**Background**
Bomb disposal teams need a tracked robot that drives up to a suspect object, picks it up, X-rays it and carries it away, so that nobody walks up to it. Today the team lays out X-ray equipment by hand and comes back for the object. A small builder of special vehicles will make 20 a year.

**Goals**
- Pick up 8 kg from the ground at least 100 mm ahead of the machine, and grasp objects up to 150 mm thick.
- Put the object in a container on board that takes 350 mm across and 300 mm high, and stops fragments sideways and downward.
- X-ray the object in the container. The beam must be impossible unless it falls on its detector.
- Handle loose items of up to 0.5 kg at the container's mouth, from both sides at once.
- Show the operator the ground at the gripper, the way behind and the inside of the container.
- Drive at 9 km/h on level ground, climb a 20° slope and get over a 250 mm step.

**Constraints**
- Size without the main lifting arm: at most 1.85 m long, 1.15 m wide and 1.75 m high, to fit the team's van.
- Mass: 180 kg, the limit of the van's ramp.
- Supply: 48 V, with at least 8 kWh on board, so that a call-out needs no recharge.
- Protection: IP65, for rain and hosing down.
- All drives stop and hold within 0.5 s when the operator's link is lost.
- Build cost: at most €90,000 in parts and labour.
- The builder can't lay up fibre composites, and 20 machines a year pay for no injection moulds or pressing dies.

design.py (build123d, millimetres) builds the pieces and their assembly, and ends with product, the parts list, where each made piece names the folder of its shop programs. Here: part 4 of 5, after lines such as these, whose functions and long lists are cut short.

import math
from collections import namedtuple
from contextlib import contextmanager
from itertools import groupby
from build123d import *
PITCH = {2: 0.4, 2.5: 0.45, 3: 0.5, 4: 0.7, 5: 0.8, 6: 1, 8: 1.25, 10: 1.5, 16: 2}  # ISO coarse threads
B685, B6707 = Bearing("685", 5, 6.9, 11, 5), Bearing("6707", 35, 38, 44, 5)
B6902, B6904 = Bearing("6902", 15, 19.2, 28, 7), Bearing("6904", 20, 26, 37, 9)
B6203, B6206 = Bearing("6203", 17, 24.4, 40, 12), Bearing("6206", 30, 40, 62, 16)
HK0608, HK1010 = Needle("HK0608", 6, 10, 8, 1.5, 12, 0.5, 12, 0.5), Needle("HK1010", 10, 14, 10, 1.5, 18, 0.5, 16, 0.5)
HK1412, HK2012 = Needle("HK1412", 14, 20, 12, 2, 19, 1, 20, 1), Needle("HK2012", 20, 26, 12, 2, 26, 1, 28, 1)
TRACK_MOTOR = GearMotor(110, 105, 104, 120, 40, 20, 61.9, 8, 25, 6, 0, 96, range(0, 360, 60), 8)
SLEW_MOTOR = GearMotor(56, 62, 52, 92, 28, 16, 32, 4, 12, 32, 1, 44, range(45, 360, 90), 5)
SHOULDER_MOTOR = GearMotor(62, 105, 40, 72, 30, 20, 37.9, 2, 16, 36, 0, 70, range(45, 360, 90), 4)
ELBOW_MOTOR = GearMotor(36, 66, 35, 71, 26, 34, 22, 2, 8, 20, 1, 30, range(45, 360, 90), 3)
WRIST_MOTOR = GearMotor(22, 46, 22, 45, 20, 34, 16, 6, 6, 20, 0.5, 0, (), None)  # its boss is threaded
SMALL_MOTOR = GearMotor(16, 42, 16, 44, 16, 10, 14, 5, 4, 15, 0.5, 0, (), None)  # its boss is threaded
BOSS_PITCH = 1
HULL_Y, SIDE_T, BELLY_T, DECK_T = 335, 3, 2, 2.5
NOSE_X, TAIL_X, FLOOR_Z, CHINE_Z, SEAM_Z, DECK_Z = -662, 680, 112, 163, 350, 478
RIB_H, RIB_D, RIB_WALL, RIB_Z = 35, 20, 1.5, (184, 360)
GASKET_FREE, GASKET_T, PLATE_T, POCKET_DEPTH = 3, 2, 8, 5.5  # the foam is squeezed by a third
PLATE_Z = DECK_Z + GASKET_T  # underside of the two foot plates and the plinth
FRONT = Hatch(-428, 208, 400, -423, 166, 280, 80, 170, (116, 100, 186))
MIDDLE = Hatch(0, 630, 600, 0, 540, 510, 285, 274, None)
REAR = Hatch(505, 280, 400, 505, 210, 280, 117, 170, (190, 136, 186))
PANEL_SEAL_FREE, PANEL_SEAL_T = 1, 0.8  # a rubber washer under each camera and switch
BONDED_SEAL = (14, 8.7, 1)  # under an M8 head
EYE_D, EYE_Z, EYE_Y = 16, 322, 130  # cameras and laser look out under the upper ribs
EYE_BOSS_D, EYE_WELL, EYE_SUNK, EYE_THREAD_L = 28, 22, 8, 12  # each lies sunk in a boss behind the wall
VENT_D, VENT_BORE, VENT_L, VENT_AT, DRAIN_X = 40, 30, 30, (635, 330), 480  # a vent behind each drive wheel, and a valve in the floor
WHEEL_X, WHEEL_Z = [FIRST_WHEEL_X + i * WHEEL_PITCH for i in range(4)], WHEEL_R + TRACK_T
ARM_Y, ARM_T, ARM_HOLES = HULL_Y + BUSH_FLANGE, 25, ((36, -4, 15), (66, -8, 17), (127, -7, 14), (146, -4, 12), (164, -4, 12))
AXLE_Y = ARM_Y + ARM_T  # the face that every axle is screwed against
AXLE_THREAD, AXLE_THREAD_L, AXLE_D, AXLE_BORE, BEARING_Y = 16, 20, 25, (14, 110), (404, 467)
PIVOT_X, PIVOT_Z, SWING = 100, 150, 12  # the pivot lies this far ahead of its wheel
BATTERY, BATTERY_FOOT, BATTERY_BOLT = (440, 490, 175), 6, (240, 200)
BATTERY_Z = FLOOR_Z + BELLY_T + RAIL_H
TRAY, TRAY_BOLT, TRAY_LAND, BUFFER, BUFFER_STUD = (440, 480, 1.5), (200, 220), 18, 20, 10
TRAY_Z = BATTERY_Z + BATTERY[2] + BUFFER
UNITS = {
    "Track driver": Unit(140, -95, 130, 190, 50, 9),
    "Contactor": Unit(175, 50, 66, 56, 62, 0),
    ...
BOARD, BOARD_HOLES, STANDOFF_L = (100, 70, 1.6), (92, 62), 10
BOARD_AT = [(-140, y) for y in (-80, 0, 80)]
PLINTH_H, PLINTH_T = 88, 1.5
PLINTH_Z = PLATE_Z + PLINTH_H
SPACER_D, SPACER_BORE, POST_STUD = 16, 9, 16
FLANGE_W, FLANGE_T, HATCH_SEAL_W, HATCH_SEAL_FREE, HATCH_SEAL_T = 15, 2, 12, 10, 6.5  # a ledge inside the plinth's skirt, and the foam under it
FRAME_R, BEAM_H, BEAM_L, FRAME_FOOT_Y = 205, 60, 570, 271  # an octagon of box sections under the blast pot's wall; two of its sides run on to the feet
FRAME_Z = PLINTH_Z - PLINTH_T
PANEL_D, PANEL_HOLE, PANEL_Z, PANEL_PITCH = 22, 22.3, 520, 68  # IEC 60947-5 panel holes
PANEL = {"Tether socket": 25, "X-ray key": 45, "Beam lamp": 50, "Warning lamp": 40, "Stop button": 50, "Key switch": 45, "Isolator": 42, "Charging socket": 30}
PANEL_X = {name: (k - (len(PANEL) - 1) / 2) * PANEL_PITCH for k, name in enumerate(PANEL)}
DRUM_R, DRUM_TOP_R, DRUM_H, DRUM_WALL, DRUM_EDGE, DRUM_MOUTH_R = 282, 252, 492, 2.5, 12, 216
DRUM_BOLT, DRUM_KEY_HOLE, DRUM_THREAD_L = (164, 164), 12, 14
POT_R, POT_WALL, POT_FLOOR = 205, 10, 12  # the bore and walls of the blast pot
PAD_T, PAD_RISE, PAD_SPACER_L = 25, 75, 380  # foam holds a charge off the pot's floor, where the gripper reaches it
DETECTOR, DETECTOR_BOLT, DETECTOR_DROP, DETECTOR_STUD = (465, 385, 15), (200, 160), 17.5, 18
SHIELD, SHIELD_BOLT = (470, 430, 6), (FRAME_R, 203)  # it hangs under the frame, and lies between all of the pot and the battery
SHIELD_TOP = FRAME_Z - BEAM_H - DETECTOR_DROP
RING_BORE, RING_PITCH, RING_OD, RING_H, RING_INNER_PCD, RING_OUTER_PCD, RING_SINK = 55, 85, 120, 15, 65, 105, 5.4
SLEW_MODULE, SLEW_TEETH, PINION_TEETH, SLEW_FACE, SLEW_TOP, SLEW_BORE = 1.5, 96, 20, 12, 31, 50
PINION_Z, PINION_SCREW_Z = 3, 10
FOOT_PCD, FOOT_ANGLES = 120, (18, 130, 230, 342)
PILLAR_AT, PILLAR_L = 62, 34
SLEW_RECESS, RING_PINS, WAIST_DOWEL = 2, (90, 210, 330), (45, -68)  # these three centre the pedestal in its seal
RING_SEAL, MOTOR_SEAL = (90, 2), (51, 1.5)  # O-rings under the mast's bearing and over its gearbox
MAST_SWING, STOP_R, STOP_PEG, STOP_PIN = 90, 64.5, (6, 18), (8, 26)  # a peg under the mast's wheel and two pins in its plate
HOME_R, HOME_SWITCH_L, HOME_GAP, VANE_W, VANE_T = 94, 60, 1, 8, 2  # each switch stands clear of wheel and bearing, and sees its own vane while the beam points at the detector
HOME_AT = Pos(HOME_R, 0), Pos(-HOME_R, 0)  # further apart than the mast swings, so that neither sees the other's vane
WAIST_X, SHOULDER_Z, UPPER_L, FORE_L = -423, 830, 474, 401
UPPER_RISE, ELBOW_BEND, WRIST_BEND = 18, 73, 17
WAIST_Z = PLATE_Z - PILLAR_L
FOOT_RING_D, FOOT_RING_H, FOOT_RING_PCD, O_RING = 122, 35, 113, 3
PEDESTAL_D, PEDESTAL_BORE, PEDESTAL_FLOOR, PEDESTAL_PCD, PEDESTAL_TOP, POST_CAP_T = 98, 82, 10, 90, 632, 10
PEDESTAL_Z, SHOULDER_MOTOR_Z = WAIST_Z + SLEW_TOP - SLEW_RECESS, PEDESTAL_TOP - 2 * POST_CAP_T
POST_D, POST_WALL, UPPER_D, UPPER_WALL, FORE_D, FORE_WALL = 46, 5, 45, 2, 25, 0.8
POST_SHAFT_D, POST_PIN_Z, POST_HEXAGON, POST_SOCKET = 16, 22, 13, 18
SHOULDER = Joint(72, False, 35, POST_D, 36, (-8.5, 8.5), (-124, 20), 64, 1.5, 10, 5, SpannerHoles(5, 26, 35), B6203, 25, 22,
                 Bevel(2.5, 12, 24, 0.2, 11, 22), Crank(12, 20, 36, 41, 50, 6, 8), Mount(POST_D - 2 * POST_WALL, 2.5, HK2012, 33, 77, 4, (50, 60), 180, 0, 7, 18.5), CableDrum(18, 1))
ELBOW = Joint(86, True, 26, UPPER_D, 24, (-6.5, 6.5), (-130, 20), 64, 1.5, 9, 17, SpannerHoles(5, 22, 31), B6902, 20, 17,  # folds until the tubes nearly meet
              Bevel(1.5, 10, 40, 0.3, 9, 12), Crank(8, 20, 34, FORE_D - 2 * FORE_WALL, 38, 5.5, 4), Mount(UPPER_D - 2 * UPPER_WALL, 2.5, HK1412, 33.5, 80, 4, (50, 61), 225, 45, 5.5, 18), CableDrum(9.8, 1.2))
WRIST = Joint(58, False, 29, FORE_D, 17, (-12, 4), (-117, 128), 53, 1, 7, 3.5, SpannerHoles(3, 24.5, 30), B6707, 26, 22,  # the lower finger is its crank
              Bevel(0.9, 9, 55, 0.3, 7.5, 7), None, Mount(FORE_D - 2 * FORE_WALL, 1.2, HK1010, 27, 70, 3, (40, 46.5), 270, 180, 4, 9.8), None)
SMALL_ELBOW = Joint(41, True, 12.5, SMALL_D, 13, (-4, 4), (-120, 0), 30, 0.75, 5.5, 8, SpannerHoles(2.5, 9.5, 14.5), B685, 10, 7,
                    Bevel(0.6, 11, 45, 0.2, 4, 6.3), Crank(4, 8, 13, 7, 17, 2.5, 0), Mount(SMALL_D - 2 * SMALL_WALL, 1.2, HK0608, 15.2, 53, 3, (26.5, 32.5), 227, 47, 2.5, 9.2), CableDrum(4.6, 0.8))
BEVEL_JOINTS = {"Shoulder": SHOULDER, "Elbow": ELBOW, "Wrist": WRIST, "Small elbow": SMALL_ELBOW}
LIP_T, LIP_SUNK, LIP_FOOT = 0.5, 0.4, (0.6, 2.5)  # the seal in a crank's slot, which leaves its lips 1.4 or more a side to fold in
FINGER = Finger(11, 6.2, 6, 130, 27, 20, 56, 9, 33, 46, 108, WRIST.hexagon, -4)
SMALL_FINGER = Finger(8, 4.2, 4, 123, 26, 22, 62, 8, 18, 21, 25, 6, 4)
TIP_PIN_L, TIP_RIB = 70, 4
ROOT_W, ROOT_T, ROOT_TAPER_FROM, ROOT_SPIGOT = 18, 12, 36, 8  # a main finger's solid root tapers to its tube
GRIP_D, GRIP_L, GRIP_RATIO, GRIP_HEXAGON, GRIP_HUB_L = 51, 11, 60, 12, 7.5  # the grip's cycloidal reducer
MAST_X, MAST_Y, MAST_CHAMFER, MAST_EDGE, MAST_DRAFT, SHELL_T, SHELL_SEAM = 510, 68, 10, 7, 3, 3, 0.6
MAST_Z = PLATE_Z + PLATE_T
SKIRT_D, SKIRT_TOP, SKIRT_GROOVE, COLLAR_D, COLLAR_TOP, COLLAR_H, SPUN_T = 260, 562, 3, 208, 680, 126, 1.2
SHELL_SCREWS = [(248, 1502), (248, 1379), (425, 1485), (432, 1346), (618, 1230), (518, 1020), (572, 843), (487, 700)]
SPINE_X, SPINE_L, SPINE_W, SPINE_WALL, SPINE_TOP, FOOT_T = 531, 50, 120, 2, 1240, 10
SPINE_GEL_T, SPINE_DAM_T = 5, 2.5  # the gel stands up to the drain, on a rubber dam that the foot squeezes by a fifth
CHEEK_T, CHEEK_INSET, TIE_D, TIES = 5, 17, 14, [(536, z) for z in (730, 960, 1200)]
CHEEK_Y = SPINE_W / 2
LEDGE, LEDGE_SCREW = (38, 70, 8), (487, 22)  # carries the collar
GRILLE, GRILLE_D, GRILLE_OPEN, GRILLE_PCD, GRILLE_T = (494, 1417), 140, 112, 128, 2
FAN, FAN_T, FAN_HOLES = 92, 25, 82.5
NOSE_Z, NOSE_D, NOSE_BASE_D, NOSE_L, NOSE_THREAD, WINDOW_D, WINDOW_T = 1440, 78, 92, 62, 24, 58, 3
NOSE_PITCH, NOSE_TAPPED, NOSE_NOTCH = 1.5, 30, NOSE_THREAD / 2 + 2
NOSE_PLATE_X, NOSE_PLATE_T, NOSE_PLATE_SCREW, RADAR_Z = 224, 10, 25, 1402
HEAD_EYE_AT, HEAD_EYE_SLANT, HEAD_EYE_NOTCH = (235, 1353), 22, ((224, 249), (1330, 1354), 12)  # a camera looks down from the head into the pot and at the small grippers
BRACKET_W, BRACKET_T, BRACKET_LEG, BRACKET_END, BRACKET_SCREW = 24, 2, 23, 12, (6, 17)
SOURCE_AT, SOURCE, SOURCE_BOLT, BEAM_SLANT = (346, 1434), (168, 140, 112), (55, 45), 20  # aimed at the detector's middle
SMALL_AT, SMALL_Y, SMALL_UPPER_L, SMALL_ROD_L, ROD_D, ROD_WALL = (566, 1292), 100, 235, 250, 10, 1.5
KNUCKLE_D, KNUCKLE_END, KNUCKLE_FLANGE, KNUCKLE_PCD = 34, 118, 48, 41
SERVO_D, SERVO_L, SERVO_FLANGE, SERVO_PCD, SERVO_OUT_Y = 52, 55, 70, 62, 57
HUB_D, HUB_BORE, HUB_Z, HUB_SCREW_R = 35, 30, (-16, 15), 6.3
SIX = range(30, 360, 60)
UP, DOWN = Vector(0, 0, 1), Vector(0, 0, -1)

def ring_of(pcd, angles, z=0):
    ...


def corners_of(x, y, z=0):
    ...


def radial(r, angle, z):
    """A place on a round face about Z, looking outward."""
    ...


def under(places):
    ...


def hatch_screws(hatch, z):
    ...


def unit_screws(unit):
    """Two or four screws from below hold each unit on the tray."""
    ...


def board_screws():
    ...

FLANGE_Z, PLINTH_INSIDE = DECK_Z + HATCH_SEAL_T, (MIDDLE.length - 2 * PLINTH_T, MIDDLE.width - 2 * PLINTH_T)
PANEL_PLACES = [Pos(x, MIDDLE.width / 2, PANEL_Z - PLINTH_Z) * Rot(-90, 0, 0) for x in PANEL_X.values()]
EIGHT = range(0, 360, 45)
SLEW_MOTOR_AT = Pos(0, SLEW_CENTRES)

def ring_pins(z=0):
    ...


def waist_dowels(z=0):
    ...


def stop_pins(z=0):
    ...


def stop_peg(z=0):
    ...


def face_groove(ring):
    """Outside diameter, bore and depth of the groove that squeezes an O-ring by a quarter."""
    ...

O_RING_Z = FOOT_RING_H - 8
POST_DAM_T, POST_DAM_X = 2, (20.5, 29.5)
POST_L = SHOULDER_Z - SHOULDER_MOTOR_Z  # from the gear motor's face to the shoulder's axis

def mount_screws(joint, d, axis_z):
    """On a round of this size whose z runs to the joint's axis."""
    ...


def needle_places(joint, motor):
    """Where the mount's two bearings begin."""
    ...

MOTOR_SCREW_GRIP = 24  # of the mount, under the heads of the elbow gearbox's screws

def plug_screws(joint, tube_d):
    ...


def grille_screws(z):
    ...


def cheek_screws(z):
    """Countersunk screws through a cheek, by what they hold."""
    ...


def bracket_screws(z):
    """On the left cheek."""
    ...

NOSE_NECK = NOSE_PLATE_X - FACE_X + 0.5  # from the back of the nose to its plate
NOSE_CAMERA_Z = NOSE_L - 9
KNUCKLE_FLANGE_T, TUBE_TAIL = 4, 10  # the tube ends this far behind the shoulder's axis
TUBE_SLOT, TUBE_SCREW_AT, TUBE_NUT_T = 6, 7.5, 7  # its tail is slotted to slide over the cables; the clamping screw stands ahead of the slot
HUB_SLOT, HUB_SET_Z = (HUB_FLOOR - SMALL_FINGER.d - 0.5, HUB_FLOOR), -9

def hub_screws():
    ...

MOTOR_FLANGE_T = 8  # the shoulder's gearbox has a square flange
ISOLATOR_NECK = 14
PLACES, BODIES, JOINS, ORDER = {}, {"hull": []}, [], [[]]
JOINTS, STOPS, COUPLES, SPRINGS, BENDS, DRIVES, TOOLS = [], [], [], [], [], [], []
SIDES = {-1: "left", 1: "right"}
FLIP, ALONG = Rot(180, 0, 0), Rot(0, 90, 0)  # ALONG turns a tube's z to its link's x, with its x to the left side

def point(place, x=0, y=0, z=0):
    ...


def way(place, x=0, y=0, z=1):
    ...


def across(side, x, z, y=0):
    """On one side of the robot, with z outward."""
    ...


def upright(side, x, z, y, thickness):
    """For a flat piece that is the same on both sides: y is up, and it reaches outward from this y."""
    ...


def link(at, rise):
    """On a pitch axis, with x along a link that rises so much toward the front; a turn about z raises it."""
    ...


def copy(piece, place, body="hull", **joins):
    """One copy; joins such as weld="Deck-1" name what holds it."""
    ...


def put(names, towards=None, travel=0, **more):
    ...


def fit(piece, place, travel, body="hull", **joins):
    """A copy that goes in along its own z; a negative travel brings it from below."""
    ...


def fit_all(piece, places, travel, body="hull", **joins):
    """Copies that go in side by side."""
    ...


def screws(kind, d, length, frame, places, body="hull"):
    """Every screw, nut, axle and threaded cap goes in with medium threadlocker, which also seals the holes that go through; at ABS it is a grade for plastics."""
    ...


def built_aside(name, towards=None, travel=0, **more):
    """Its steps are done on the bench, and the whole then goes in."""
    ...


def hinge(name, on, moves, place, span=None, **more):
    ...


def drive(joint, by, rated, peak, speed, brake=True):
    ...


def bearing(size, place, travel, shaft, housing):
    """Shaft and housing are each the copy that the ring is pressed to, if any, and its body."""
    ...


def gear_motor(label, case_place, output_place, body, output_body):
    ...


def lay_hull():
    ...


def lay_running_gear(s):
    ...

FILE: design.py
# ---------------------------------------------------------------- battery, electronics, plinth and drum
def lay_electrics():
    fit("Battery", Pos(0, 0, BATTERY_Z), 340)
    fit_all("Washer M8", corners_of(*BATTERY_BOLT, BATTERY_Z + BATTERY_FOOT), 340)
    screws("cap", 8, 20, Pos(), corners_of(*BATTERY_BOLT, BATTERY_Z + BATTERY_FOOT + 1.6))
    fit_all("Buffer", corners_of(*TRAY_BOLT, TRAY_Z - BUFFER), 25)
    top = Pos(0, 0, TRAY_Z + TRAY[2])
    with built_aside("tray", UP, 140):
        put(copy("Tray", Pos(0, 0, TRAY_Z)))
        for name, unit in UNITS.items():
            fit(name, top * Pos(unit.x, unit.y), 80)
            screws("cap", 4, 8, Pos(unit.x, unit.y, TRAY_Z), under(unit_screws(unit)))
        fit_all("Standoff", [top * p for p in board_screws()], 10)
        fit_all("Nut M3", under([Pos(0, 0, TRAY_Z) * p for p in board_screws()]), 10)
        fit_all("Driver board", [top * Pos(x, y, STANDOFF_L) for x, y in BOARD_AT], 80)
        screws("button", 3, 6, top * Pos(0, 0, STANDOFF_L + BOARD[2]), board_screws())
    fit_all("Washer M6", [top * p for p in corners_of(*TRAY_BOLT)], 10)
    fit_all("Nut M6", [top * p for p in corners_of(*TRAY_BOLT, 1.6)], 12)


def lay_panel(top):
    for piece, place in zip(PANEL, PANEL_PLACES):
        outside, inside = top * place, top * place * Pos(0, 0, -PLINTH_T) * FLIP
        if piece == "Isolator":
            fit("Panel seal 22", inside, 10)
            put(copy(piece, inside * Pos(0, 0, PANEL_SEAL_T) * FLIP), path=[[0, -39, 0], [0, 0, -14], [0, -20, 0], [0, 0, -70]])  # from under the frame
            fit("Panel nut M22", outside, 45)
        else:
            fit("Panel seal 22", outside, 10)
            fit(piece, outside * Pos(0, 0, PANEL_SEAL_T), 70)
            fit("Panel nut M22", inside, 60)


def lay_pot_frame(plinth):
    """It takes the pot's recoil to four feet, and so through the hull's webs into its sides; it gives way at about 35 kN."""
    beams = put([copy("Frame beam", across(-1, s * FRAME_R, FRAME_Z - BEAM_H / 2), weld=plinth) for s in (-1, 1)], DOWN, 100)
    side = lambda angle: Rot(0, 0, angle) * across(-1, FRAME_R, FRAME_Z - RIB_H / 2)
    headers = put([copy("Frame header", side(angle), weld=[plinth, *beams]) for angle in (270, 90)], DOWN, 100)
    put([copy("Frame brace", side(angle), weld=[plinth, beams[i], headers[j]]) for angle, i, j in ((45, 1, 1), (135, 0, 1), (225, 0, 0), (315, 1, 0))], DOWN, 100)
    for piece, places in (("Frame foot", corners_of(FRAME_R, FRAME_FOOT_Y, DECK_Z)), ("Detector spacer", corners_of(*SHIELD_BOLT, SHIELD_TOP))):
        put([copy(piece, place, weld=beams[place.position.X > 0]) for place in places], DOWN, 40)


def lay_drum():
    top, hung = Pos(0, 0, PLINTH_Z), Pos(0, 0, SHIELD_TOP)
    fit_all("Plinth post", hatch_screws(MIDDLE, PLATE_Z), 20)
    with built_aside("plinth", UP, 110):
        plinth = put(copy("Plinth", top))
        fit_all("Drum nut", [top * p for p in corners_of(*DRUM_BOLT)], -90, weld=plinth)
        lay_pot_frame(plinth)
        flange = fit("Plinth flange", Pos(0, 0, FLANGE_Z), -20, weld=plinth)
        for corner, turn in zip(corners_of(MIDDLE.length / 2, MIDDLE.width / 2), (180, 90, 270, 0)):
            put(copy("Corner sealant", top * corner * Rot(0, 0, turn), glue=plinth), in_place="poured")
        fit("Middle gasket", Pos(0, 0, DECK_Z - (HATCH_SEAL_FREE - HATCH_SEAL_T) / 2), -20, glue=flange)
        lay_panel(top)
        with built_aside("detector", DOWN, 60):
            put(copy("Battery shield", hung))
            fit("Detector", hung, 20)
            screws("cap", 4, 12, hung, under(corners_of(*DETECTOR_BOLT, -SHIELD[2])))
        fit_all("Large washer M8", [hung * p for p in under(corners_of(*SHIELD_BOLT, -SHIELD[2]))], 20)
        fit_all("Nut M8", [hung * p for p in under(corners_of(*SHIELD_BOLT, -SHIELD[2] - 2))], 20)
        drum = fit("Drum", top, 20)
        for piece, z in (("Large washer M8", DRUM_WALL), ("Cap screw M8x16", DRUM_WALL + 2)):
            for p in corners_of(*DRUM_BOLT, z):
                put(copy(piece, top * p), path=[[0, 0, 30], [0, -p.position.Y, 0], [0, 0, DRUM_H]])
    fit_all("Bonded seal M8", hatch_screws(MIDDLE, PLINTH_Z), 10)
    screws("black", 8, 16, Pos(), hatch_screws(MIDDLE, PLINTH_Z + BONDED_SEAL[2]))
    pot = fit("Blast pot", top, DRUM_H + 10, rests=plinth)
    with built_aside("floor pad", UP, DRUM_H):
        middle = top * Pos(0, 0, POT_FLOOR + PAD_RISE / 2)
        cross = [put(copy("Pad spacer", middle * Rot(90, 0, 0), rests=pot))]
        cross.append(put(copy("Pad spacer", middle * Rot(0, 0, 90) * Rot(-90, 0, 0), glue=cross[0]), UP, PAD_RISE + 5))
        fit("Floor pad", top * Pos(0, 0, POT_FLOOR + PAD_RISE), 10, glue=cross)
    fit("Lid", top * Pos(0, 0, DRUM_H), 40, rests=drum)


# ---------------------------------------------------------------- joints
def lay_slewing_unit(name, frame, span, speed):
    """Bearing, gear motor and spur gears on a plate that is already there."""
    pinion_body, seat = f"{name} pinion", frame * SLEW_MOTOR_AT
    turned = seat * Rot(0, 0, 180 / PINION_TEETH)
    put([copy("Slewing ring outer", frame), copy("Slewing ring inner", frame, name)], UP, 30)
    screws("cap", 5, 16, frame, ring_of(RING_OUTER_PCD, EIGHT, RING_H - RING_SINK))
    motor = put(gear_motor("Slewing", seat * Pos(0, 0, -PLATE_T), turned * Pos(0, 0, -PLATE_T), "hull", pinion_body), DOWN, 50)
    screws("cap", 5, 16, seat, ring_of(SLEW_MOTOR.pcd, SLEW_MOTOR.angles))
    pinion = fit("Slewing pinion", turned, 40, pinion_body)
    screws("set", 6, 8, turned, [radial(SLEW_MOTOR.shaft_d / 2 - SLEW_MOTOR.flat + 8, 0, PINION_SCREW_Z)], pinion_body)
    wheel = fit("Slewing wheel", frame, 40, name)
    hinge(name, "hull", name, frame, span)
    hinge(pinion_body, "hull", pinion_body, seat)
    COUPLES.append({"follows": pinion_body, "drive": name, "ratio": -SLEW_TEETH / PINION_TEETH, "between": [pinion, wheel]})
    drive(name, (motor[0], motor[-1]), 45, 68, speed)
    return wheel


def pinion_place(joint, frame, bend):
    """The apex lies on the joint's axis, and the teeth mesh with a wheel that is turned by the bend."""
    return frame * Rot(0, -90, 0) * Rot(0, 0, (180 - bend) * joint.bevel.wheel / joint.bevel.pinion + 180 / joint.bevel.pinion)


def lay_mount(name, size, joint, motor, seat, body):
    """A mount with its two needle bearings and its shim."""
    needle, (rear, front) = joint.mount.needle, needle_places(joint, motor)
    mount = put(copy("Post bush" if joint is SHOULDER else f"{size} motor mount", seat, body))
    for z, travel in ((rear, -30), (front, 20)):
        place = seat * Pos(0, 0, z)
        put([copy(f"Cup {needle.name}", place, body, press=mount), copy(f"Needles {needle.name}", place, f"{name} pinion")], way(place, z=math.copysign(1, travel)), abs(travel))
    fit(f"Shim {needle.bore}", seat * Pos(0, 0, front + needle.width), 5, body)


def lay_pinion(name, size, joint, motor, frame, bend, body, length):
    """The gear motor, its mount and its pinion are pushed down the link's tube as one, with the wires bonded along them."""
    mount, pinion_at = joint.mount, pinion_place(joint, frame, bend)
    in_tube = frame * ALONG * Pos(0, 0, -mount.back)
    seat = in_tube * Rot(0, 0, mount.turn)
    with built_aside(f"{name} motor", way(seat, z=-1), length):
        lay_mount(name, size, joint, motor, seat, body)
        parts = put(gear_motor(size, seat, pinion_at * Pos(0, 0, mount.back) * FLIP, body, f"{name} pinion"), way(seat, z=-1), 30)
        if motor.screw:
            screws("cap", motor.screw, MOTOR_SCREW_GRIP + 2 * motor.screw, seat, ring_of(motor.pcd, motor.angles, MOTOR_SCREW_GRIP), body)
        pinion = fit(f"{name.split(' ', name.count(' ') > 1)[-1].capitalize()} pinion", pinion_at, -60, f"{name} pinion", glue=parts[-1])
    screws("button", mount.screw, 4 * mount.screw - 6, in_tube, mount_screws(joint, joint.tube_d, mount.back), body)
    return parts, pinion


def lay_wheel_shaft(name, size, frame, bend, body, crank):
    with built_aside(f"{name} shaft", way(frame), 90):
        shaft = put(copy(f"{size} shaft", frame * Rot(0, 0, bend), body, press=crank))
        wheel = fit(f"{size} wheel", frame * Rot(0, 0, bend), -70, body, press=shaft)
    if size != "Wrist":
        fit(f"{size} cable drum", frame * Rot(0, 0, bend), -40, body, glue=crank)
    return shaft, wheel


def lay_caps(name, size, joint, frame, body, moves, housing, cranks):
    """The gears are greased, and the caps and the slot's seal shut them in."""
    for end, side in ((FLIP, "left"), (Pos(), "right")):
        with built_aside(f"{name} {side} cap", way(frame * end), 30):
            cap = put(copy(f"{size} cap", frame * end, body))
            bearing(joint.bearing, frame * end * Pos(0, 0, joint.seat), -25, (None, moves), (cap, body))
    seal = put(copy(f"{size} seal", frame, body, glue=housing), in_place="opened")
    BENDS.extend([seal, crank] for crank in cranks)


def bevel_axis(name, joint, frame, bend, on, moves, span, motor, gears, rating):
    hinge(name, on, moves, frame, span)
    hinge(f"{name} pinion", on, f"{name} pinion", pinion_place(joint, frame, bend))
    COUPLES.append({"follows": f"{name} pinion", "drive": name, "ratio": -joint.bevel.wheel / joint.bevel.pinion, "between": list(gears)})
    drive(name, (motor[0], motor[-1]), *rating)


def lay_finger(name, size, finger, pin_piece, place, body, towards, lap=Pos()):
    """lap turns the root to the finger."""
    with built_aside(name, towards, 60):
        root = put(copy(f"{size} root", place * lap, body))
        tube = put(copy(size, place, body, weld=root), way(place, 1, 0, 0), 20)
        end = place * Pos(finger.knee, 0) * Rot(0, 0, finger.spread) * Pos(finger.straight, 0) * ALONG
        pin = fit(pin_piece, end * Pos(0, 0, finger.tip - 2 - TIP_PIN_L), 30, body, glue=tube)
        fit(f"{size} tip", end, TIP_PIN_L, body, press=pin)
    return root


# ---------------------------------------------------------------- main arm
WAIST_AT = Pos(WAIST_X, 0, WAIST_Z)
SHOULDER_AT = link((WAIST_X, 0, SHOULDER_Z), 90)
UPPER_ARM = SHOULDER_AT * Rot(0, 0, UPPER_RISE - 90)
ELBOW_AT = UPPER_ARM * Pos(UPPER_L, 0)
FOREARM = ELBOW_AT * Rot(0, 0, -ELBOW_BEND)
WRIST_AT = FOREARM * Pos(FORE_L, 0)
HAND = WRIST_AT * Rot(0, 0, -WRIST_BEND)
POST_AT = SHOULDER_AT * ALONG * Pos(0, 0, -POST_L)


def lay_arm_foot():
    fit("Front gasket", Pos(FRONT.x, 0, DECK_Z), 10)
    top = Pos(WAIST_X, 0, PLATE_Z + PLATE_T)
    with built_aside("waist", UP, 260):
        base = put(copy("Waist base", WAIST_AT))
        fit_all("Dowel 6x16", [WAIST_AT * p for p in ring_pins(-PLATE_T)], 20, press=base)
        lay_slewing_unit("waist", WAIST_AT, (-180, 180), 30)
        fit("Pedestal", Pos(WAIST_X, 0, PEDESTAL_Z) * Rot(0, 0, 90), 20, "waist")
        screws("cap", 5, 35, Pos(WAIST_X, 0, PEDESTAL_Z), ring_of(RING_INNER_PCD, EIGHT, PEDESTAL_FLOOR), "waist")
        fit_all("Pillar", [WAIST_AT * p for p in corners_of(PILLAR_AT, PILLAR_AT)], 40)
        with built_aside("arm plate", UP, 160):
            plate = put(copy("Arm plate", top))
            fit_all("Dowel 6x50", [WAIST_AT * p for p in waist_dowels(-PLATE_T)], -20, press=plate)
            fit("Foot ring", top, 20)
            screws("sunk", 4, 16, top, under(ring_of(FOOT_RING_PCD, range(0, 360, 90), -PLATE_T)))
            fit("O-ring", top * Pos(0, 0, O_RING_Z), 15)
        screws("cap", 8, 50, WAIST_AT, under(corners_of(PILLAR_AT, PILLAR_AT, -PLATE_T)))
    screws("black", 8, 20, Pos(), hatch_screws(FRONT, PLATE_Z + PLATE_T))


def lay_shoulder():
    bend, turning = UPPER_RISE - 90, "shoulder pinion"
    pinion_at = pinion_place(SHOULDER, SHOULDER_AT, bend)
    shaft_at = pinion_at * Pos(0, 0, POST_L) * FLIP
    with built_aside("post", UP, 260):
        cap = put(copy("Post cap", POST_AT, "waist"))
        post = fit("Post", POST_AT, 20, "waist", weld=cap)
        housing = put(copy("Shoulder housing", SHOULDER_AT, "waist", weld=post), UP, 30)
        in_slot = lambda x: POST_AT * Plane.YZ.offset(x).location
        put([copy("Post dam", in_slot(x), "waist", glue=cap) for x in POST_DAM_X], DOWN, 20)
        put(copy("Post gel", in_slot(sum(POST_DAM_X) / 2), "waist", glue=cap), in_place="poured")  # with the post upside down
        with built_aside("shoulder motor", DOWN, 220):
            motor = put(gear_motor("Shoulder", POST_AT, shaft_at, "waist", turning))
            shaft = fit("Post shaft", shaft_at, 40, turning)
            fit("Spring pin 6x26", shaft_at * radial(-13, 0, POST_PIN_Z), 30, turning, press=shaft)
            with built_aside("shoulder pinion", UP, 30):
                lay_mount("shoulder", "Shoulder", SHOULDER, SHOULDER_MOTOR, POST_AT * Pos(0, 0, POST_L - SHOULDER.mount.back), "waist")
                pinion = fit("Shoulder pinion", pinion_at, -60, turning, glue=shaft)
        screws("cap", 4, 16, POST_AT, under(ring_of(SHOULDER_MOTOR.pcd, SHOULDER_MOTOR.angles, -MOTOR_FLANGE_T)), "waist")
        screws("button", 4, 10, POST_AT, mount_screws(SHOULDER, POST_D, POST_L), "waist")
    screws("button", 4, 20, POST_AT, ring_of(PEDESTAL_PCD, SIX, 2 * POST_CAP_T), "waist")
    crank = fit("Shoulder crank", UPPER_ARM * ALONG, 70, "upper arm")
    _, wheel = lay_wheel_shaft("shoulder", "Shoulder", SHOULDER_AT, bend, "upper arm", crank)
    lay_caps("shoulder", "Shoulder", SHOULDER, SHOULDER_AT, "waist", "upper arm", housing, [crank])
    bevel_axis("shoulder", SHOULDER, SHOULDER_AT, bend, "waist", "upper arm", [end - bend for end in SHOULDER.swing], motor, (pinion, wheel), (110, 155, 15))


def lay_elbow():
    with built_aside("upper arm", way(UPPER_ARM * ALONG), 70):
        tube = put(copy("Upper tube", UPPER_ARM * ALONG, "upper arm"))
        housing = put(copy("Elbow housing", ELBOW_AT, "upper arm", weld=tube), way(UPPER_ARM * ALONG), 20)
        motor, pinion = lay_pinion("elbow", "Elbow", ELBOW, ELBOW_MOTOR, ELBOW_AT, -ELBOW_BEND, "upper arm", UPPER_L)
    screws("button", 4, 10, UPPER_ARM * ALONG, plug_screws(SHOULDER, UPPER_D), "upper arm")
    crank = fit("Elbow crank", FOREARM * ALONG, 70, "forearm")
    _, wheel = lay_wheel_shaft("elbow", "Elbow", ELBOW_AT, -ELBOW_BEND, "forearm", crank)
    lay_caps("elbow", "Elbow", ELBOW, ELBOW_AT, "upper arm", "forearm", housing, [crank])
    bevel_axis("elbow", ELBOW, ELBOW_AT, -ELBOW_BEND, "upper arm", "forearm", [end + ELBOW_BEND for end in ELBOW.swing], motor, (pinion, wheel), (57, 85, 25))


def lay_wrist():
    """The lower finger is fast to the wrist's shaft and bears the load; the upper one closes on it."""
    bend, middle = -FINGER.spread - WRIST_BEND, Pos(0, 0, FINGER.z)
    lower, upper = HAND * Rot(0, 0, -FINGER.spread), HAND * Rot(0, 0, FINGER.spread)
    with built_aside("forearm", way(FOREARM * ALONG), 60):
        tube = put(copy("Forearm", FOREARM * ALONG, "forearm"))
        housing = put(copy("Wrist housing", WRIST_AT, "forearm", weld=tube), way(FOREARM * ALONG), 20)
        motor, pinion = lay_pinion("wrist", "Wrist", WRIST, WRIST_MOTOR, WRIST_AT, bend, "forearm", FORE_L)
    screws("button", 4, 8, FOREARM * ALONG, plug_screws(ELBOW, FORE_D), "forearm")
    root = lay_finger("lower finger", "Finger", FINGER, "Tip pin", lower * middle, "hand", way(lower * ALONG), FLIP * ALONG)
    moving = lay_finger("upper finger", "Finger", FINGER, "Tip pin", upper * middle * FLIP, "finger", way(upper * ALONG), FLIP * ALONG)
    shaft, wheel = lay_wheel_shaft("wrist", "Wrist", WRIST_AT, bend, "hand", root)
    grip = put([copy("Grip motor", lower, "hand", glue=shaft), copy("Grip motor output", lower, "grip rotor")], way(HAND), 40)
    _, ring, cam = put([copy("Grip case", lower, "hand", glue=shaft), copy("Grip output", upper, "finger", press=moving), copy("Grip input", lower, "grip rotor", glue=grip[1])], way(HAND, z=-1), 40)
    lay_caps("wrist", "Wrist", WRIST, WRIST_AT, "forearm", "hand", housing, [root, moving])
    fit("Palm pad", lower * middle * Pos(0, 0, ROOT_T / 2), 30, "hand", glue=root)
    bevel_axis("wrist", WRIST, WRIST_AT, bend, "forearm", "hand", (WRIST_BEND - 90, WRIST_BEND + 90), motor, (pinion, wheel), (18, 21, 45))
    hinge("grip", "hand", "finger", HAND, (-31, 28))
    hinge("grip rotor", "hand", "grip rotor", HAND)
    COUPLES.append({"follows": "grip rotor", "drive": "grip", "ratio": GRIP_RATIO, "between": [cam, ring], "unit": True})
    drive("grip", grip, 11, 22, 20)
    TOOLS.append({"on": root, "at": point(HAND, 160), "payload_kg": 8})


# ---------------------------------------------------------------- mast and small arms
MAST_AT = Pos(MAST_X, 0, MAST_Z)
HOME_FACES = [MAST_AT * p * Pos(0, 0, SLEW_TOP + FOOT_T - HOME_GAP) for p in HOME_AT]
NOSE_PLATE_AT = Plane((NOSE_PLATE_X, 0, NOSE_Z), x_dir=UP, z_dir=(-1, 0, 0)).location
NOSE_AT = NOSE_PLATE_AT * Pos(0, 0, NOSE_NECK)
HEAD_BRACKET = Pos(HEAD_EYE_AT[0], 0, HEAD_EYE_AT[1]) * Rot(0, HEAD_EYE_SLANT, 0) * Rot(0, 0, 90)


def on_mast(s, places):
    """Places on the left cheek or shell, (x, height, outward), for either side."""
    return [across(s, p.position.X, p.position.Y, p.position.Z) for p in places]


def small_shoulder(s, y=0):
    return across(s, *SMALL_AT, y) * Rot(0, 0, 180)


def lay_mast_foot():
    fit("Rear gasket", Pos(REAR.x, 0, DECK_Z), 10)
    with built_aside("mast plate", UP, 230):
        plate = put(copy("Mast plate", MAST_AT))
        fit_all("Dowel 8x26", [MAST_AT * p for p in stop_pins(-PLATE_T)], 30, press=plate)
        fit_all("Home switch", HOME_FACES, -HOME_SWITCH_L)
        fit("Ring seal", MAST_AT * Pos(0, 0, -face_groove(RING_SEAL)[2] / 2), 10)
        fit("Motor seal", MAST_AT * SLEW_MOTOR_AT * Pos(0, 0, face_groove(MOTOR_SEAL)[2] / 2 - PLATE_T), -10)
        wheel = lay_slewing_unit("mast", MAST_AT, (-MAST_SWING, MAST_SWING), 15)
        fit("Dowel 6x18", MAST_AT * stop_peg(SLEW_TOP - STOP_PEG[1])[0], 20, "mast", press=wheel)
        screws("cap", 5, 20, MAST_AT, ring_of(RING_INNER_PCD, EIGHT, SLEW_TOP - 6), "mast")
    screws("black", 8, 20, Pos(), hatch_screws(REAR, MAST_Z))
    fit("Spine dam", MAST_AT * Pos(0, 0, SLEW_TOP - (SLEW_RECESS + SPINE_DAM_T) / 2), 10, "mast")
    with built_aside("spine", UP, 20):
        foot = put(copy("Mast foot", MAST_AT * Pos(0, 0, SLEW_TOP), "mast"))
        spine = fit("Spine", Pos(SPINE_X, 0), 20, "mast", weld=foot)
        put(copy("Ledge", Pos(LEDGE_SCREW[0], 0, COLLAR_TOP - SPUN_T), "mast", weld=spine), (-1, 0, 0), 20)
    fit("Vane", MAST_AT * Pos(0, 0, SLEW_TOP + FOOT_T), 10, "mast")
    fit("Front vane", MAST_AT * Pos(0, 0, SLEW_TOP + FOOT_T) * Rot(0, 0, 180), 10, "mast")
    screws("cap", 6, 20, MAST_AT, ring_of(FOOT_PCD, FOOT_ANGLES, SLEW_TOP + FOOT_T + VANE_T), "mast")
    put(copy("Spine gel", MAST_AT * Pos(0, 0, SLEW_TOP), "mast", glue=foot), in_place="poured")
    fit("Skirt", Pos(MAST_X, 0, SKIRT_TOP) * FLIP, -780, glue=plate)
    fit("Collar", Pos(MAST_X, 0, COLLAR_TOP) * FLIP, -700, "mast")
    screws("button", 5, 10, Pos(LEDGE_SCREW[0], 0, COLLAR_TOP), [Pos(0, s * LEDGE_SCREW[1]) for s in (-1, 1)], "mast")
    fit_all("Tie", [across(-1, *p) for p in TIES], 130, "mast")


def lay_mast_head():
    held, sizes = cheek_screws(CHEEK_Y + CHEEK_T), {"ties": (5, 16), "source": (5, 16), "fan": (4, 16), "nose": (4, 12), "servo": (3, 12)}
    fasten = lambda s, what: screws("sunk", *sizes[what], Pos(), on_mast(s, held[what]), "mast")
    for s, side in SIDES.items():
        upper = f"{side} small arm"
        with built_aside(f"{side} cheek", (0, s, 0), 80):
            put(copy(f"{side.capitalize()} cheek", across(s, 0, 0), "mast"))
            fit("Fan", across(s, *GRILLE, CHEEK_Y), -30, "mast")
            fasten(s, "fan")
            servo = put([copy("Shoulder actuator", small_shoulder(s), "mast"), copy("Shoulder actuator output", small_shoulder(s), upper)], (0, -s, 0), 30)
            fasten(s, "servo")
            fit("Knuckle", small_shoulder(s), 20, upper)
            screws("cap", 3, 10, small_shoulder(s), ring_of(KNUCKLE_PCD, range(45, 360, 90), SERVO_OUT_Y + KNUCKLE_FLANGE_T), upper)
            if s < 0:
                put(copy("Camera bracket", HEAD_BRACKET, "mast"), (0, 1, 0), 20)
                screws("button", 4, 6, Pos(), [p * FLIP for p in on_mast(s, bracket_screws(CHEEK_Y - BRACKET_T))], "mast")
                fit("Camera", HEAD_BRACKET * FLIP, 60, "mast")
                fit("Panel nut M16", HEAD_BRACKET * Pos(0, 0, BRACKET_T), 50, "mast")
                source = put(copy("X-ray source", across(-1, *SOURCE_AT), "mast"), (0, 1, 0), 60)
                fasten(s, "source")
                fit("Antenna", Pos(SOURCE_AT[0], 0, SOURCE_AT[1] + SOURCE[1] / 2), 20, "mast", glue=source)
                with built_aside("nose plate", (0, 1, 0), 140):
                    put(copy("Nose plate", NOSE_PLATE_AT, "mast"))
                    fit("Radar", NOSE_PLATE_AT * Pos(RADAR_Z - NOSE_Z, 0), 15, "mast")
                    screws("cap", 3, 16, NOSE_PLATE_AT, under([Pos(RADAR_Z - NOSE_Z, j * 22, -NOSE_PLATE_T) for j in (-1, 1)]), "mast")
                fasten(s, "nose")
        for what in ("ties",) if s < 0 else ("ties", "source", "nose"):
            fasten(s, what)
        hinge(f"{side} small shoulder", "mast", upper, link((SMALL_AT[0], s * SMALL_Y, SMALL_AT[1]), 0), (-90, 90))
        drive(f"{side} small shoulder", servo, 7.8, 18, 30)
    for s, side in SIDES.items():
        fit(f"{side.capitalize()} shell", across(s, 0, 0), 130, "mast")
        screws("button", 4, 8, Pos(), [across(s, *p, MAST_Y) for p in SHELL_SCREWS], "mast")
        grille = upright(s, *GRILLE, MAST_Y, GRILLE_T)
        put(copy("Grille", grille, "mast"), (0, s, 0), 10)
        fit("Grille ring", across(s, *GRILLE, MAST_Y + GRILLE_T), 10, "mast")
        screws("button", 3, 12, Pos(), on_mast(s, grille_screws(MAST_Y + 2 * GRILLE_T)), "mast")
    with built_aside("nose", way(NOSE_AT), 50):
        nose = put(copy("Nose", NOSE_AT, "mast"))
        fit("Camera", NOSE_AT * Pos(0, 0, NOSE_CAMERA_Z), 60, "mast")
        fit("Window", NOSE_AT * Pos(0, 0, NOSE_L - WINDOW_T - 1), 10, "mast", glue=nose)

def lay_small_arm(s):
    side, finger, pin = SIDES[s], SMALL_FINGER, f"Dowel {SMALL_FINGER.pin}x{TIP_PIN_L}"
    upper, lower, moving, name = f"{side} small arm", f"{side} small forearm", f"{side} small finger", f"{side} small elbow"
    shoulder = link((SMALL_AT[0], s * SMALL_Y, SMALL_AT[1]), 0)
    elbow = shoulder * Pos(SMALL_UPPER_L, 0)
    rod_at = elbow * Rot(0, 0, -90)
    hub_at = rod_at * Pos(SMALL_ROD_L, 0)
    fixed_at, moving_at = hub_at * Rot(0, 0, finger.spread), hub_at * Rot(0, 0, -finger.spread)
    with built_aside(upper, way(shoulder * ALONG), 40):
        tube = put(copy("Small tube", shoulder * ALONG, upper, glue=f"Knuckle-{list(SIDES).index(s) + 1}"))
        housing = put(copy("Small elbow housing", elbow, upper, weld=tube), way(shoulder * ALONG), 20)
        motor, pinion = lay_pinion(name, "Small", SMALL_ELBOW, SMALL_MOTOR, elbow, -90, upper, SMALL_UPPER_L + 20)
        fit("Tube nut", shoulder * ALONG * Rot(0, 0, 90 + 90 * s), -40, upper, glue=tube)
        crank = fit("Small elbow crank", rod_at * ALONG, 40, lower)
        _, wheel = lay_wheel_shaft(name, "Small elbow", elbow, -90, lower, crank)
        lay_caps(name, "Small elbow", SMALL_ELBOW, elbow, upper, lower, housing, [crank])
    screws("sunk", 4, 16, small_shoulder(s, KNUCKLE_END), [Pos(TUBE_SCREW_AT, 0)], upper)
    with built_aside(lower, DOWN, 30):
        hub = put(copy("Hub", hub_at, lower))
        put(copy("Rod", rod_at * ALONG, lower, weld=hub, glue=crank), UP, 10)
        root = lay_finger(f"{side} fixed finger", "Small finger", finger, pin, fixed_at * Pos(0, 0, finger.z) * FLIP, lower, way(fixed_at * ALONG))
        screws("sunk", 2.5, 10, hub_at, hub_screws(), lower)
        other = lay_finger(moving, "Small finger", finger, pin, moving_at * Pos(0, 0, finger.z), moving, way(moving_at * ALONG))
        grip = put([copy("Micro actuator", hub_at, lower, glue=hub), copy("Micro actuator output", moving_at, moving, press=other)], way(hub_at, z=-1), 30)
        screws("set", 3, 3, hub_at, [radial(HUB_BORE / 2 - 0.02 + 3, 180, HUB_SET_Z)], lower)
    bevel_axis(name, SMALL_ELBOW, elbow, -90, upper, lower, [end + 90 for end in SMALL_ELBOW.swing], motor, (pinion, wheel), (3.1, 4.5, 30))
    hinge(f"{side} small grip", lower, moving, hub_at, (0, 28))
    drive(f"{side} small grip", grip, 1, 2, 30, brake=False)
    TOOLS.append({"on": root, "at": point(hub_at, 170), "payload_kg": 0.5})


def lay_out():
    lay_hull()
    for s in SIDES:
        lay_running_gear(s)
    lay_electrics()
    lay_drum()
    lay_arm_foot()
    lay_shoulder()
    lay_elbow()
    lay_wrist()
    lay_mast_foot()
    lay_mast_head()
    for s in SIDES:
        lay_small_arm(s)


def copies(name, piece):
    return [piece.moved(place) for place in PLACES[name]]


# ================================================================ what each piece is
PLATE, BAR, STRONG, STEEL, STAINLESS = "aluminium 5052-H32", "aluminium 6061-T6", "aluminium 7075-T6", "alloy steel 42CrMo4", "stainless steel 304"
OLIVE, DARK, GREY, LIGHT = "#5d6958 paint", "#6f7275 paint", "#8b8b8b paint", "#a9abad paint"
MADE = {name: (material, finish) for material, finish, names in (
    (PLATE, OLIVE, ("Belly", "Deck", "Hull side", "Spring seat", "Hull web", "Coaming")),
    (BAR, OLIVE, ("Rib", "Stiffener", "Battery rail", "Nut block", "Deck nut", "Stop peg", "Roller boss", "Idler pad", "Jack lug", "Swing arm", "Idler bar", "Drive housing", "Camera boss")),
    (PLATE, DARK, ("Wheel cover", "Idler cover", "Roller cover", "Drive wheel cover", "Idler disc")),
    (PLATE, GREY, ("Plinth", "Plinth flange", "Skirt", "Collar", "Grille", "Grille ring")),
    (PLATE, "anodised aluminium", ("Tray", "Camera bracket")),
    (BAR, GREY, ("Arm plate", "Mast plate", "Detector spacer", "Drum nut", "Frame beam", "Frame header", "Frame brace", "Frame foot")),
    (BAR, LIGHT, ("Foot ring", "Pedestal", "Post cap", "Post", "Shoulder housing", "Shoulder cap", "Upper tube", "Elbow housing", "Elbow cap",
                  "Knuckle", "Small tube", "Small elbow housing", "Small elbow cap", "Rod", "Hub", "Wrist cap")),
    (STRONG, "anodised aluminium", ("Cross tube",)),
    (BAR, "anodised aluminium", ("Hub sleeve", "Plinth post", "Waist base", "Pillar", "Mast foot", "Spine", "Ledge", "Tie", "Left cheek", "Right cheek", "Nose plate",
                                 "Post bush", "Elbow motor mount", "Wrist motor mount", "Small motor mount", "Tube nut")),
    (STRONG, "anodised aluminium", ("Slewing wheel", "Axle")),
    ("aluminium A356", DARK, ("Drive wheel",)),
    (STEEL, "nickel", ("Drive shaft", "End washer", "Slewing pinion", "Post shaft", "Shoulder shaft", "Elbow shaft", "Wrist shaft", "Small elbow shaft",
                       "Shoulder crank", "Elbow crank", "Small elbow crank")),
    ("structural steel S355", "nickel", ("Vane", "Front vane")),
    ("structural steel S355", LIGHT, ("Forearm", "Wrist housing")),
    (STAINLESS, "stainless steel", ("Finger root", "Finger", "Small finger root", "Small finger")),
    ("spring steel", "black paint", ("Spring",)),
    ("PA6", "#55585c plastic", ("Wheel", "Return roller", "Spring cup", "Spring guide")),
    ("PA12", "black plastic", ("Shoulder cable drum", "Elbow cable drum", "Small elbow cable drum")),
    ("rubber EPDM", "black rubber", ("Post dam", "Spine dam", "Palm pad")),
    ("HDPE", "#858482 plastic", ("Drum", "Lid")),
    ("ABS", "#8b8b8b plastic", ("Left shell", "Right shell", "Nose")),
    ("foam", "black foam", ("Floor pad", "Pad spacer", "Front gasket", "Middle gasket", "Rear gasket")),
    ("FR4", "green", ("Driver board",)),
    (BAR, OLIVE, ("Right swing arm",)),
    (PLATE, OLIVE, ("Front deck web", "Rear deck web", "Lower drive web", "Upper drive web")),
) for name in names}


def threads(d, places, length, male=False, pitch=None):
    return [{"male": male, "d": d, "pitch": pitch or PITCH[d], "from": point(p), "to": point(p, z=-length)} for p in places]


def planned_threads():
    """Where two made pieces screw together."""
    axle = lambda x, y, z, length, male=False: threads(AXLE_THREAD, [Pos(x, y, z)], length, male)
    planned = {"Axle": axle(0, 0, AXLE_Y - 4, AXLE_THREAD_L - 4, True), "Swing arm": axle(PIVOT_X, WHEEL_Z - PIVOT_Z, ARM_T, ARM_T),
               "Right swing arm": axle(PIVOT_X, PIVOT_Z - WHEEL_Z, ARM_T, ARM_T),
               "Roller boss": axle(0, 0, AXLE_Y - HULL_Y, AXLE_THREAD_L + 3), "Idler bar": axle(0, 0, AXLE_Y - HULL_Y, AXLE_Y - HULL_Y),
               "Plinth post": threads(8, [Pos(0, 0, -2.5)], POST_STUD - 2.5, True), "Nut block": threads(8, [Pos()], 17), "Deck nut": threads(8, [Pos()], 17),
               "Drum nut": threads(8, [Pos()], DRUM_THREAD_L), "Camera boss": threads(EYE_D, [Pos(0, 0, -EYE_SUNK)], EYE_THREAD_L, False, 1),
               "Nose": threads(NOSE_THREAD, [Pos(0, 0, -NOSE_NECK - 3)], NOSE_PLATE_T - 3, True, NOSE_PITCH), "Nose plate": threads(NOSE_THREAD, [Pos()], NOSE_PLATE_T, False, NOSE_PITCH)}
    for size, j in BEVEL_JOINTS.items():
        planned[f"{size} cap"] = threads(j.thread, [Pos(0, 0, j.half - 2 * j.pitch)], j.cap_l - 2 * j.pitch, True, j.pitch)
        planned[f"{size} housing"] = threads(j.thread, [Pos(0, 0, j.half), FLIP * Pos(0, 0, j.half)], j.cap_l + 0.5, False, j.pitch)
    return planned


def bought(name, grams=None, finish=None, tapped_holes=None, material=None):
    return {key: value for key, value in dict(bought=name, grams=grams, finish=finish, threads=tapped_holes, material=material).items() if value}


def bought_pieces():
    standard = {"Cap screw": "ISO4762", "Button screw": "ISO7380", "Deck screw": "ISO7380", "Countersunk screw": "ISO10642", "Set screw": "ISO4026",
                "Hexagon bolt": "ISO4017", "Nut": "ISO4032", "Washer": "ISO7089", "Dowel": "ISO2338"}
    pieces = {}
    for name in PLACES:
        kind, _, size = name.rpartition(" ")
        if kind in standard and name not in MADE:
            pieces[name] = bought(f"{standard[kind]} {size}", finish={"Deck screw": "blackened steel", "Button screw": "stainless steel"}.get(kind))
    for size, grams in ((B685, (0.6, 1.3)), (B6707, (6, 9)), (B6902, (5, 11)), (B6904, (14, 24)), (B6203, (21, 44)), (B6206, (70, 130))):
        for ring, weight in zip(("Inner", "Outer"), grams):
            pieces[f"{ring} ring {size.name}"] = bought(f"sealed ball bearing {size.name} 2RS, {size.bore} x {size.od} x {size.width}", weight, "steel")
    for size, grams in ((HK0608, (1.16, 0.95, 0.3)), (HK1010, (2.25, 1.84, 0.5)), (HK1412, (5.78, 4.73, 1.2)), (HK2012, (7.7, 6.3, 2.3))):
        for part, weight in zip(("Cup", "Needles"), grams):
            pieces[f"{part} {size.name}"] = bought(f"drawn cup needle bearing {size.name}, {size.bore} x {size.od} x {size.width}", weight, "steel")
        pieces[f"Shim {size.bore}"] = bought(f"shim ring {size.bore} x {size.shim_d} x {size.shim_t}, steel, DIN 988", grams[-1], "steel")
    absolute = "with spring brake and multiturn absolute encoder"
    for label, motor, name, grams in (
        ("Track", TRACK_MOTOR, "brushless gear motor 48 V 1.2 kW, planetary reducer 20:1, 72 N m, with spring brake and encoder", (2500, 3000, 700, 120, 400)),
        ("Slewing", SLEW_MOTOR, f"DC gear motor 24 V 40 W, sealed planetary reducer 126:1, 10 N m, {absolute}", (620, 620, 150, 30, 50)),
        ("Shoulder", SHOULDER_MOTOR, f"DC gear motor 24 V 70 W, sealed planetary reducer 62 mm 720:1, 58 N m, {absolute}", (1500, 400, 120, 30, 120)),
        ("Elbow", ELBOW_MOTOR, f"DC gear motor 24 V 60 W, planetary reducer 36 mm 380:1, 15 N m, {absolute} in its CAN drive", (320, 300, 70, 45, 20)),
        ("Wrist", WRIST_MOTOR, f"brushless gear motor 24 V 30 W, high-torque planetary reducer 22 mm 231:1, 3.3 N m, {absolute} in its two-channel CAN drive", (95, 85, 25, 25, 8)),
        ("Small", SMALL_MOTOR, "DC gear motor 24 V 8 W, high-torque planetary reducer 16 mm 256:1, 0.8 N m, with spring brake and encoder", (40, 45, 12, 4, 3)),
    ):
        if motor.screw:
            face = motor is not SHOULDER_MOTOR and threads(motor.screw, ring_of(motor.pcd, motor.angles), 2.5 * motor.screw)
        else:
            face = threads(motor.boss_d, [Pos(0, 0, motor.boss_h)], motor.boss_h, True, BOSS_PITCH)
        for part, weight in zip(("gearbox", "motor", "brake", "encoder", "output"), grams):
            pieces[f"{label} {part}"] = bought(name, weight, "steel" if part in ("gearbox", "output") else "black paint", part == "gearbox" and face)
    for (size, j), grams in zip(BEVEL_JOINTS.items(), ((137, 174), (60, 118), (23, 40), (7.5, 15))):
        width = j.slot[1] - j.slot[0]
        pieces[f"{size} seal"] = bought(f"slit lip seal {width:g} wide, lips {LIP_T} thick on feet, silicone, cut to length", round(j.d * width / 800, 1), "#a9abad rubber", material="silicone")
        for part, teeth, weight in zip(("pinion", "wheel"), (j.bevel.pinion, j.bevel.wheel), grams):
            pieces[f"{size} {part}"] = bought(f"case-hardened bevel gear, 60 HRC, module {j.bevel.module}, {teeth} teeth", weight, "steel", material="case-hardening steel 18CrNiMo7-6")
    for (name, unit), (label, grams) in zip(UNITS.items(), (
        ("two-channel brushless motor driver 48 V 2 x 80 A with CAN and brake outputs", 900), ("main contactor 48 V 200 A with precharge, coil 24 V", 430),
        ("covered block with three fuses 80 V: 125 A, 25 A and 30 A", 190), ("two-channel safety relay 24 V with six contacts of 8 A", 260),
        ("DC-DC converter 48 V to 24 V 25 A and 12 V 8 A, with enable input", 750),
        ("fanless computer 12 V 35 W with CAN and satellite receiver", 950), ("Ethernet switch with radio link 12 V 10 W", 220), ("X-ray controller 24 V with two-channel interlock, monitored lamp output, serial and network ports", 280),
        ("covered block with seven blade fuses 32 V: one of 10 A, four of 7.5 A and two of 2 A", 120),
        ("radio emergency stop receiver 24 V 3 W, two channels, 0.1 s link watchdog, with wired stop and heartbeat inputs", 200),
    )):
        pieces[name] = bought(label, grams, "black paint", threads(4, under(unit_screws(unit)), 8))
    barrel = lambda d, pitch: threads(d, [Pos()], 20, True, pitch)
    four = range(45, 360, 90)
    ring, servo = "sealed bolted crossed roller bearing 55 x 120 x 15, static 29.5 kN", "hollow strain wave servo actuator 24 V 20 W, 100:1, 7.8 N m, with brake and absolute encoder"
    # The grip's reducer and gear motor, the small grips' actuators, the track, the blast pot and the bevel pairs are made by specialists to these sizes
    grip, micro = f"flat cycloidal reducer {GRIP_D} x {GRIP_L}, {GRIP_RATIO}:1, 11 N m, peak 22, hardened steel", "self-locking micro servo actuator 24 V 3 W, 1 N m, with encoder"
    flat = "flat brushless gear motor 24 V 15 W, planetary reducer 25:1, 0.25 N m, peak 0.5, with Hall sensors and spring brake"
    return pieces | {
        "Slewing ring outer": bought(ring, 631, "steel"), "Slewing ring inner": bought(ring, 369, "steel", threads(5, ring_of(RING_INNER_PCD, EIGHT, RING_H), RING_H)),
        "Shoulder actuator": bought(servo, 380, "black paint", threads(3, ring_of(SERVO_PCD, four, CHEEK_Y), 8)),
        "Shoulder actuator output": bought(servo, 90, "steel", threads(3, ring_of(KNUCKLE_PCD, four, SERVO_OUT_Y), 8)),
        "Grip case": bought(grip, 60, "steel"), "Grip output": bought(grip, 90, "steel"), "Grip input": bought(grip, 45, "steel"),
        "Grip motor": bought(flat, 75, "black paint"), "Grip motor output": bought(flat, 2, "steel"),
        "Tip pin": bought(f"hardened dowel pin ISO 8734 {FINGER.pin} x {TIP_PIN_L}, 58 HRC", 15.5, "steel", material="bearing steel 100Cr6"),
        "Micro actuator": bought(micro, 40, LIGHT), "Micro actuator output": bought(micro, 6, "steel"),
        "Track": bought("endless corded rubber track 160 wide with guide rib and 284 drive teeth of 12.9 pitch", 11500, "#55585c rubber", material="rubber"),
        "Bush": bought("flanged plain bush 25 x 28 x 11.5, flange 35, fibre-filled plastic for 80 MPa", 3, "black plastic", material="PA6-GF30"),
        "Circlip 20": bought("shaft circlip DIN 471 20 x 1.2, groove 19 x 1.3", 1.3, "blackened steel", material="spring steel"),
        "Circlip 25": bought("shaft circlip DIN 471 25 x 1.2, groove 23.9 x 1.3", 1.9, "blackened steel", material="spring steel"),
        "Circlip 42": bought("shaft circlip DIN 471 42 x 1.75, groove 39.5 x 1.85", 6.5, "blackened steel", material="spring steel"),
        "Shim 25": bought("shim ring 25 x 35 x 2, steel, DIN 988", 7.4, "steel"),
        "Bump stop": bought("polyurethane rubber bump stop 15 x 25, 90 Shore A, 1.4 kN at 7.5 mm", 4.7, "black rubber", material="rubber"),
        "Vent valve": bought("membrane breather M40x1.5 with relief at 5 kPa, IP67, hose spigot 34", 45, "black plastic", threads(VENT_D, [Pos()], 12, True, 1.5), "PA6-GF30"),
        "Drain valve": bought("one-way bilge drain valve M16x1, IP67", 6, "black plastic", barrel(EYE_D, 1), "PA6-GF30"),
        "Key": bought("parallel key DIN6885 A 8 x 7 x 32, steel C45", 13.3, "steel"),
        "Wheel key": bought("parallel key DIN6885 A 8 x 7 x 63, steel C45", 26.9, "steel"),
        "Shaft seal": bought("rotary shaft seal 30 x 47 x 7, type A, nbr", 15.8, "black rubber", material="rubber NBR"),
        "O-ring": bought(f"ORING {PEDESTAL_D}x{O_RING}"), "Ring seal": bought("ORING {}x{}".format(*RING_SEAL)), "Motor seal": bought("ORING {}x{}".format(*MOTOR_SEAL)),
        "Bonded seal M8": bought("bonded seal M8, 8.7 x 14 x 1, nitrile, 400 bar", 0.55, "zinc steel"),
        "Corner sealant": bought("polyurethane sealant", 3, "#8b8b8b plastic", material="sealant resin"),
        "Blast pot": bought("open bomb containment pot, polyethylene fibre laminate, bore 410, 491 high, wall 10, floor 12", 7800, "black plastic", material="UHMWPE fibre laminate"),
        "Battery shield": bought("ballistic panel, polyethylene fibre laminate, {} x {} x {}, drilled".format(*SHIELD), 1175, "black plastic", material="UHMWPE fibre laminate"),
        "Large washer M8": bought("large or penny washer ISO7093 M8, 24 x 2, zinc steel", 6.2, "zinc steel"),
        "Spring pin 6x26": bought("heavy slotted spring pin 6 x 26", 3.7, "blackened steel", material="spring steel"),
        "Panel nut M16": bought("thin panel nut M16x1, hexagon 19, 2.5 thick, brass", 2.4, "nickel", threads(16, [Pos(0, 0, 2.5)], 2.5, False, 1)),
        "Panel nut M22": bought("thin panel nut M22x1.5, hexagon 27, 3 thick, brass", 6.4, "nickel", threads(22, [Pos(0, 0, 3)], 3, False, 1.5)),
        "Panel nut M40": bought("panel nut M40x1.5, hexagon 46, 5 thick, polyamide", 4, "black plastic", threads(40, [Pos(0, 0, 5)], 5, False, 1.5), "PA6-GF30"),
        "Panel seal 16": bought("flat sealing washer 16 x 20 x 1, EPDM", 0.1, "black rubber", material="rubber EPDM"),
        "Panel seal 22": bought("flat sealing washer 22 x 29 x 1, EPDM", 0.3, "black rubber", material="rubber EPDM"),
        "Panel seal 40": bought("flat sealing washer 40 x 50 x 1, EPDM", 0.8, "black rubber", material="rubber EPDM"),
        "Standoff": bought("brass board standoff M3, 10 high, with a 6 mm stud", 2.2, "brass", threads(3, [Pos()], 6, True) + threads(3, [Pos(0, 0, STANDOFF_L)], 6)),
        "Buffer": bought("rubber buffer mount 20 x 20 M6, two studs 10 mm", 18, "black rubber", threads(6, [Pos(), Pos(0, 0, BUFFER) * FLIP], BUFFER_STUD, True)),
        "Battery": bought("lithium battery pack 48 V 170 Ah with protection board, thermistors and burst disc", 48000, "black paint", threads(6, corners_of(*TRAY_BOLT, BATTERY[2]), 20)),
        "Camera": bought("sealed barrel camera M16, 2560 x 1440, 100 degree lens, 12 V 2 W", 35, "black plastic", barrel(EYE_D, 1)),
        "Laser ranger": bought("sealed barrel laser ranger M16, 12 V 1 W", 35, "black plastic", barrel(EYE_D, 1)),
        "Radar": bought("77 GHz radar sensor 12 V 2 W", 40, "black plastic", threads(3, under([Pos(0, s * 22) for s in (-1, 1)]), 7.5)),
        "Antenna": bought("self-adhesive puck antenna with a satellite lead and two radio leads", 50, "black plastic"),
        "Window": bought("glass window 58 x 3", 20, "clear", material="glass"),
        "Stop button": bought("emergency stop button 22 mm, 40 mm head, twist release, 2 NC", 70, "red plastic", barrel(PANEL_D, 1.5)),
        "Key switch": bought("key switch 22 mm, 2 NO, 24 V 3 A", 60, "black plastic", barrel(PANEL_D, 1.5)),
        "X-ray key": bought("key switch 22 mm, 2 NO, 24 V 3 A, key held while on", 60, "black plastic", barrel(PANEL_D, 1.5)),
        "Beam lamp": bought("flashing LED lamp with 90 dB sounder 22 mm, 24 V, red", 25, "red plastic", barrel(PANEL_D, 1.5)),
        "Home switch": bought("sealed, shielded inductive proximity switch M8x1 x 60, 24 V, 2 mm range", 18, "stainless steel", threads(8, [Pos()], HOME_SWITCH_L, True, 1)),
        "Isolator": bought("sealed battery isolator switch 60 V 150 A, 22 mm neck, with key", 130, "red plastic", threads(PANEL_D, [Pos(0, 0, ISOLATOR_NECK)], ISOLATOR_NECK, True, 1.5)),
        "Tether socket": bought("sealed 12-pole panel socket 22 mm for Ethernet and a two-channel stop loop, with cap", 25, "black plastic", barrel(PANEL_D, 1.5)),
        "Warning lamp": bought("LED signal lamp 22 mm, 24 V, yellow", 20, "yellow plastic", barrel(PANEL_D, 1.5)),
        "Charging socket": bought("sealed panel socket 22 mm, 2 x 30 A, with cap", 45, "black plastic", barrel(PANEL_D, 1.5)),
        "Detector": bought("flat panel X-ray detector 465 x 385 x 15, 24 V 20 W", 3400, "black plastic", threads(4, under(corners_of(*DETECTOR_BOLT)), 8)),
        "X-ray source": bought("oil-cooled X-ray source 100 kV 1 mA with generator and cooler, 24 V 150 W", 5400, "steel",
                               threads(5, corners_of(*SOURCE_BOLT, CHEEK_Y) + under(corners_of(*SOURCE_BOLT, -CHEEK_Y)), 13)),
        "Fan": bought("sealed axial fan 92 x 25, 24 V 3 W, with tapped corners", 95, "black plastic", threads(4, corners_of(FAN_HOLES / 2, FAN_HOLES / 2), FAN_T)),
        "Post gel": bought("re-enterable potting resin, a soft gel", 2, "black plastic", material="potting resin"),
        "Spine gel": bought("re-enterable potting resin, a soft gel", 35, "black plastic", material="potting resin"),
        "Finger tip": bought("ribbed nitrile grip cap 6 x 56", 2.4, "black rubber", material="rubber NBR"),
        "Small finger tip": bought("ribbed nitrile grip cap 4 x 62", 2.8, "black rubber", material="rubber NBR"),
    }


def all_pieces():
    planned = planned_threads()
    made = {name: {"folder": name.lower().replace(" ", "_"), "material": material, "finish": finish, **({"threads": planned[name]} if name in planned else {})}
            for name, (material, finish) in MADE.items()}
    return made | bought_pieces()


# ================================================================ cables
def cable(d, *route, finish="black rubber"):
    """Straight runs between corners that are bent at 3.5 d; a name in the route says which body carries what follows."""
    body, corners = "hull", []
    for stop in route:
        if isinstance(stop, str):
            body = stop
        else:
            corners.append((body, Vector(stop)))
    through = []
    for (on, a), (to, b), before, after in zip(corners, corners[1:], [None] + corners, corners[2:] + [None]):
        ahead = (b - a).normalized()
        run = lambda other: min(3.5 * d * math.tan(math.radians(ahead.get_angle(other)) / 2), (0.49 if before and after else 0.95) * (b - a).length)
        for holder, p in ((on, a + ahead * (run(a - before[1]) if before else 0)), (to, b - ahead * (run(after[1] - b) if after else 0))):
            through.append([holder, [round(v, 2) for v in p], [round(v, 4) for v in ahead]])
    return {"d": d, "finish": finish, "through": through}


LOFT_Z, DUCT_Z, TWIST_Z, PANEL_DROP_Y = 466, 410, 340, 228  # cables cross under the shield, leave the tray under the deck beams, and twist under the mast
TRACK_CORES = (6.5, 6.5, 6.5, 6)  # three phases of 10 mm2, and a cable for brake and encoder


def terminal(name, x=0, y=0, loft=LOFT_Z):
    """Up from a unit on the tray."""
    unit = UNITS[name]
    x = unit.x + (math.copysign(unit.length / 2 - 4, x) if unit.fins else x)
    return [(x, unit.y + y, TRAY_Z + TRAY[2] + unit.height), (x, unit.y + y, loft)]


def board_plug(board, x, y, loft=LOFT_Z):
    x, y = BOARD_AT[board][0] + x, BOARD_AT[board][1] + y
    return [(x, y, TRAY_Z + TRAY[2] + STANDOFF_L + BOARD[2]), (x, y, loft)]


def panel_plug(name, loft, aside=0):
    """In and down from a device in the plinth's face."""
    x, face = PANEL_X[name] + aside, MIDDLE.width / 2 + (-PLINTH_T - PANEL_SEAL_T if name == "Isolator" else PANEL_SEAL_T)
    return [(x, face - PANEL[name], PANEL_Z), (x, PANEL_DROP_Y, PANEL_Z), (x, PANEL_DROP_Y, loft)]


def motor_length(motor):
    return motor.gear + motor.motor + motor.brake + motor.encoder
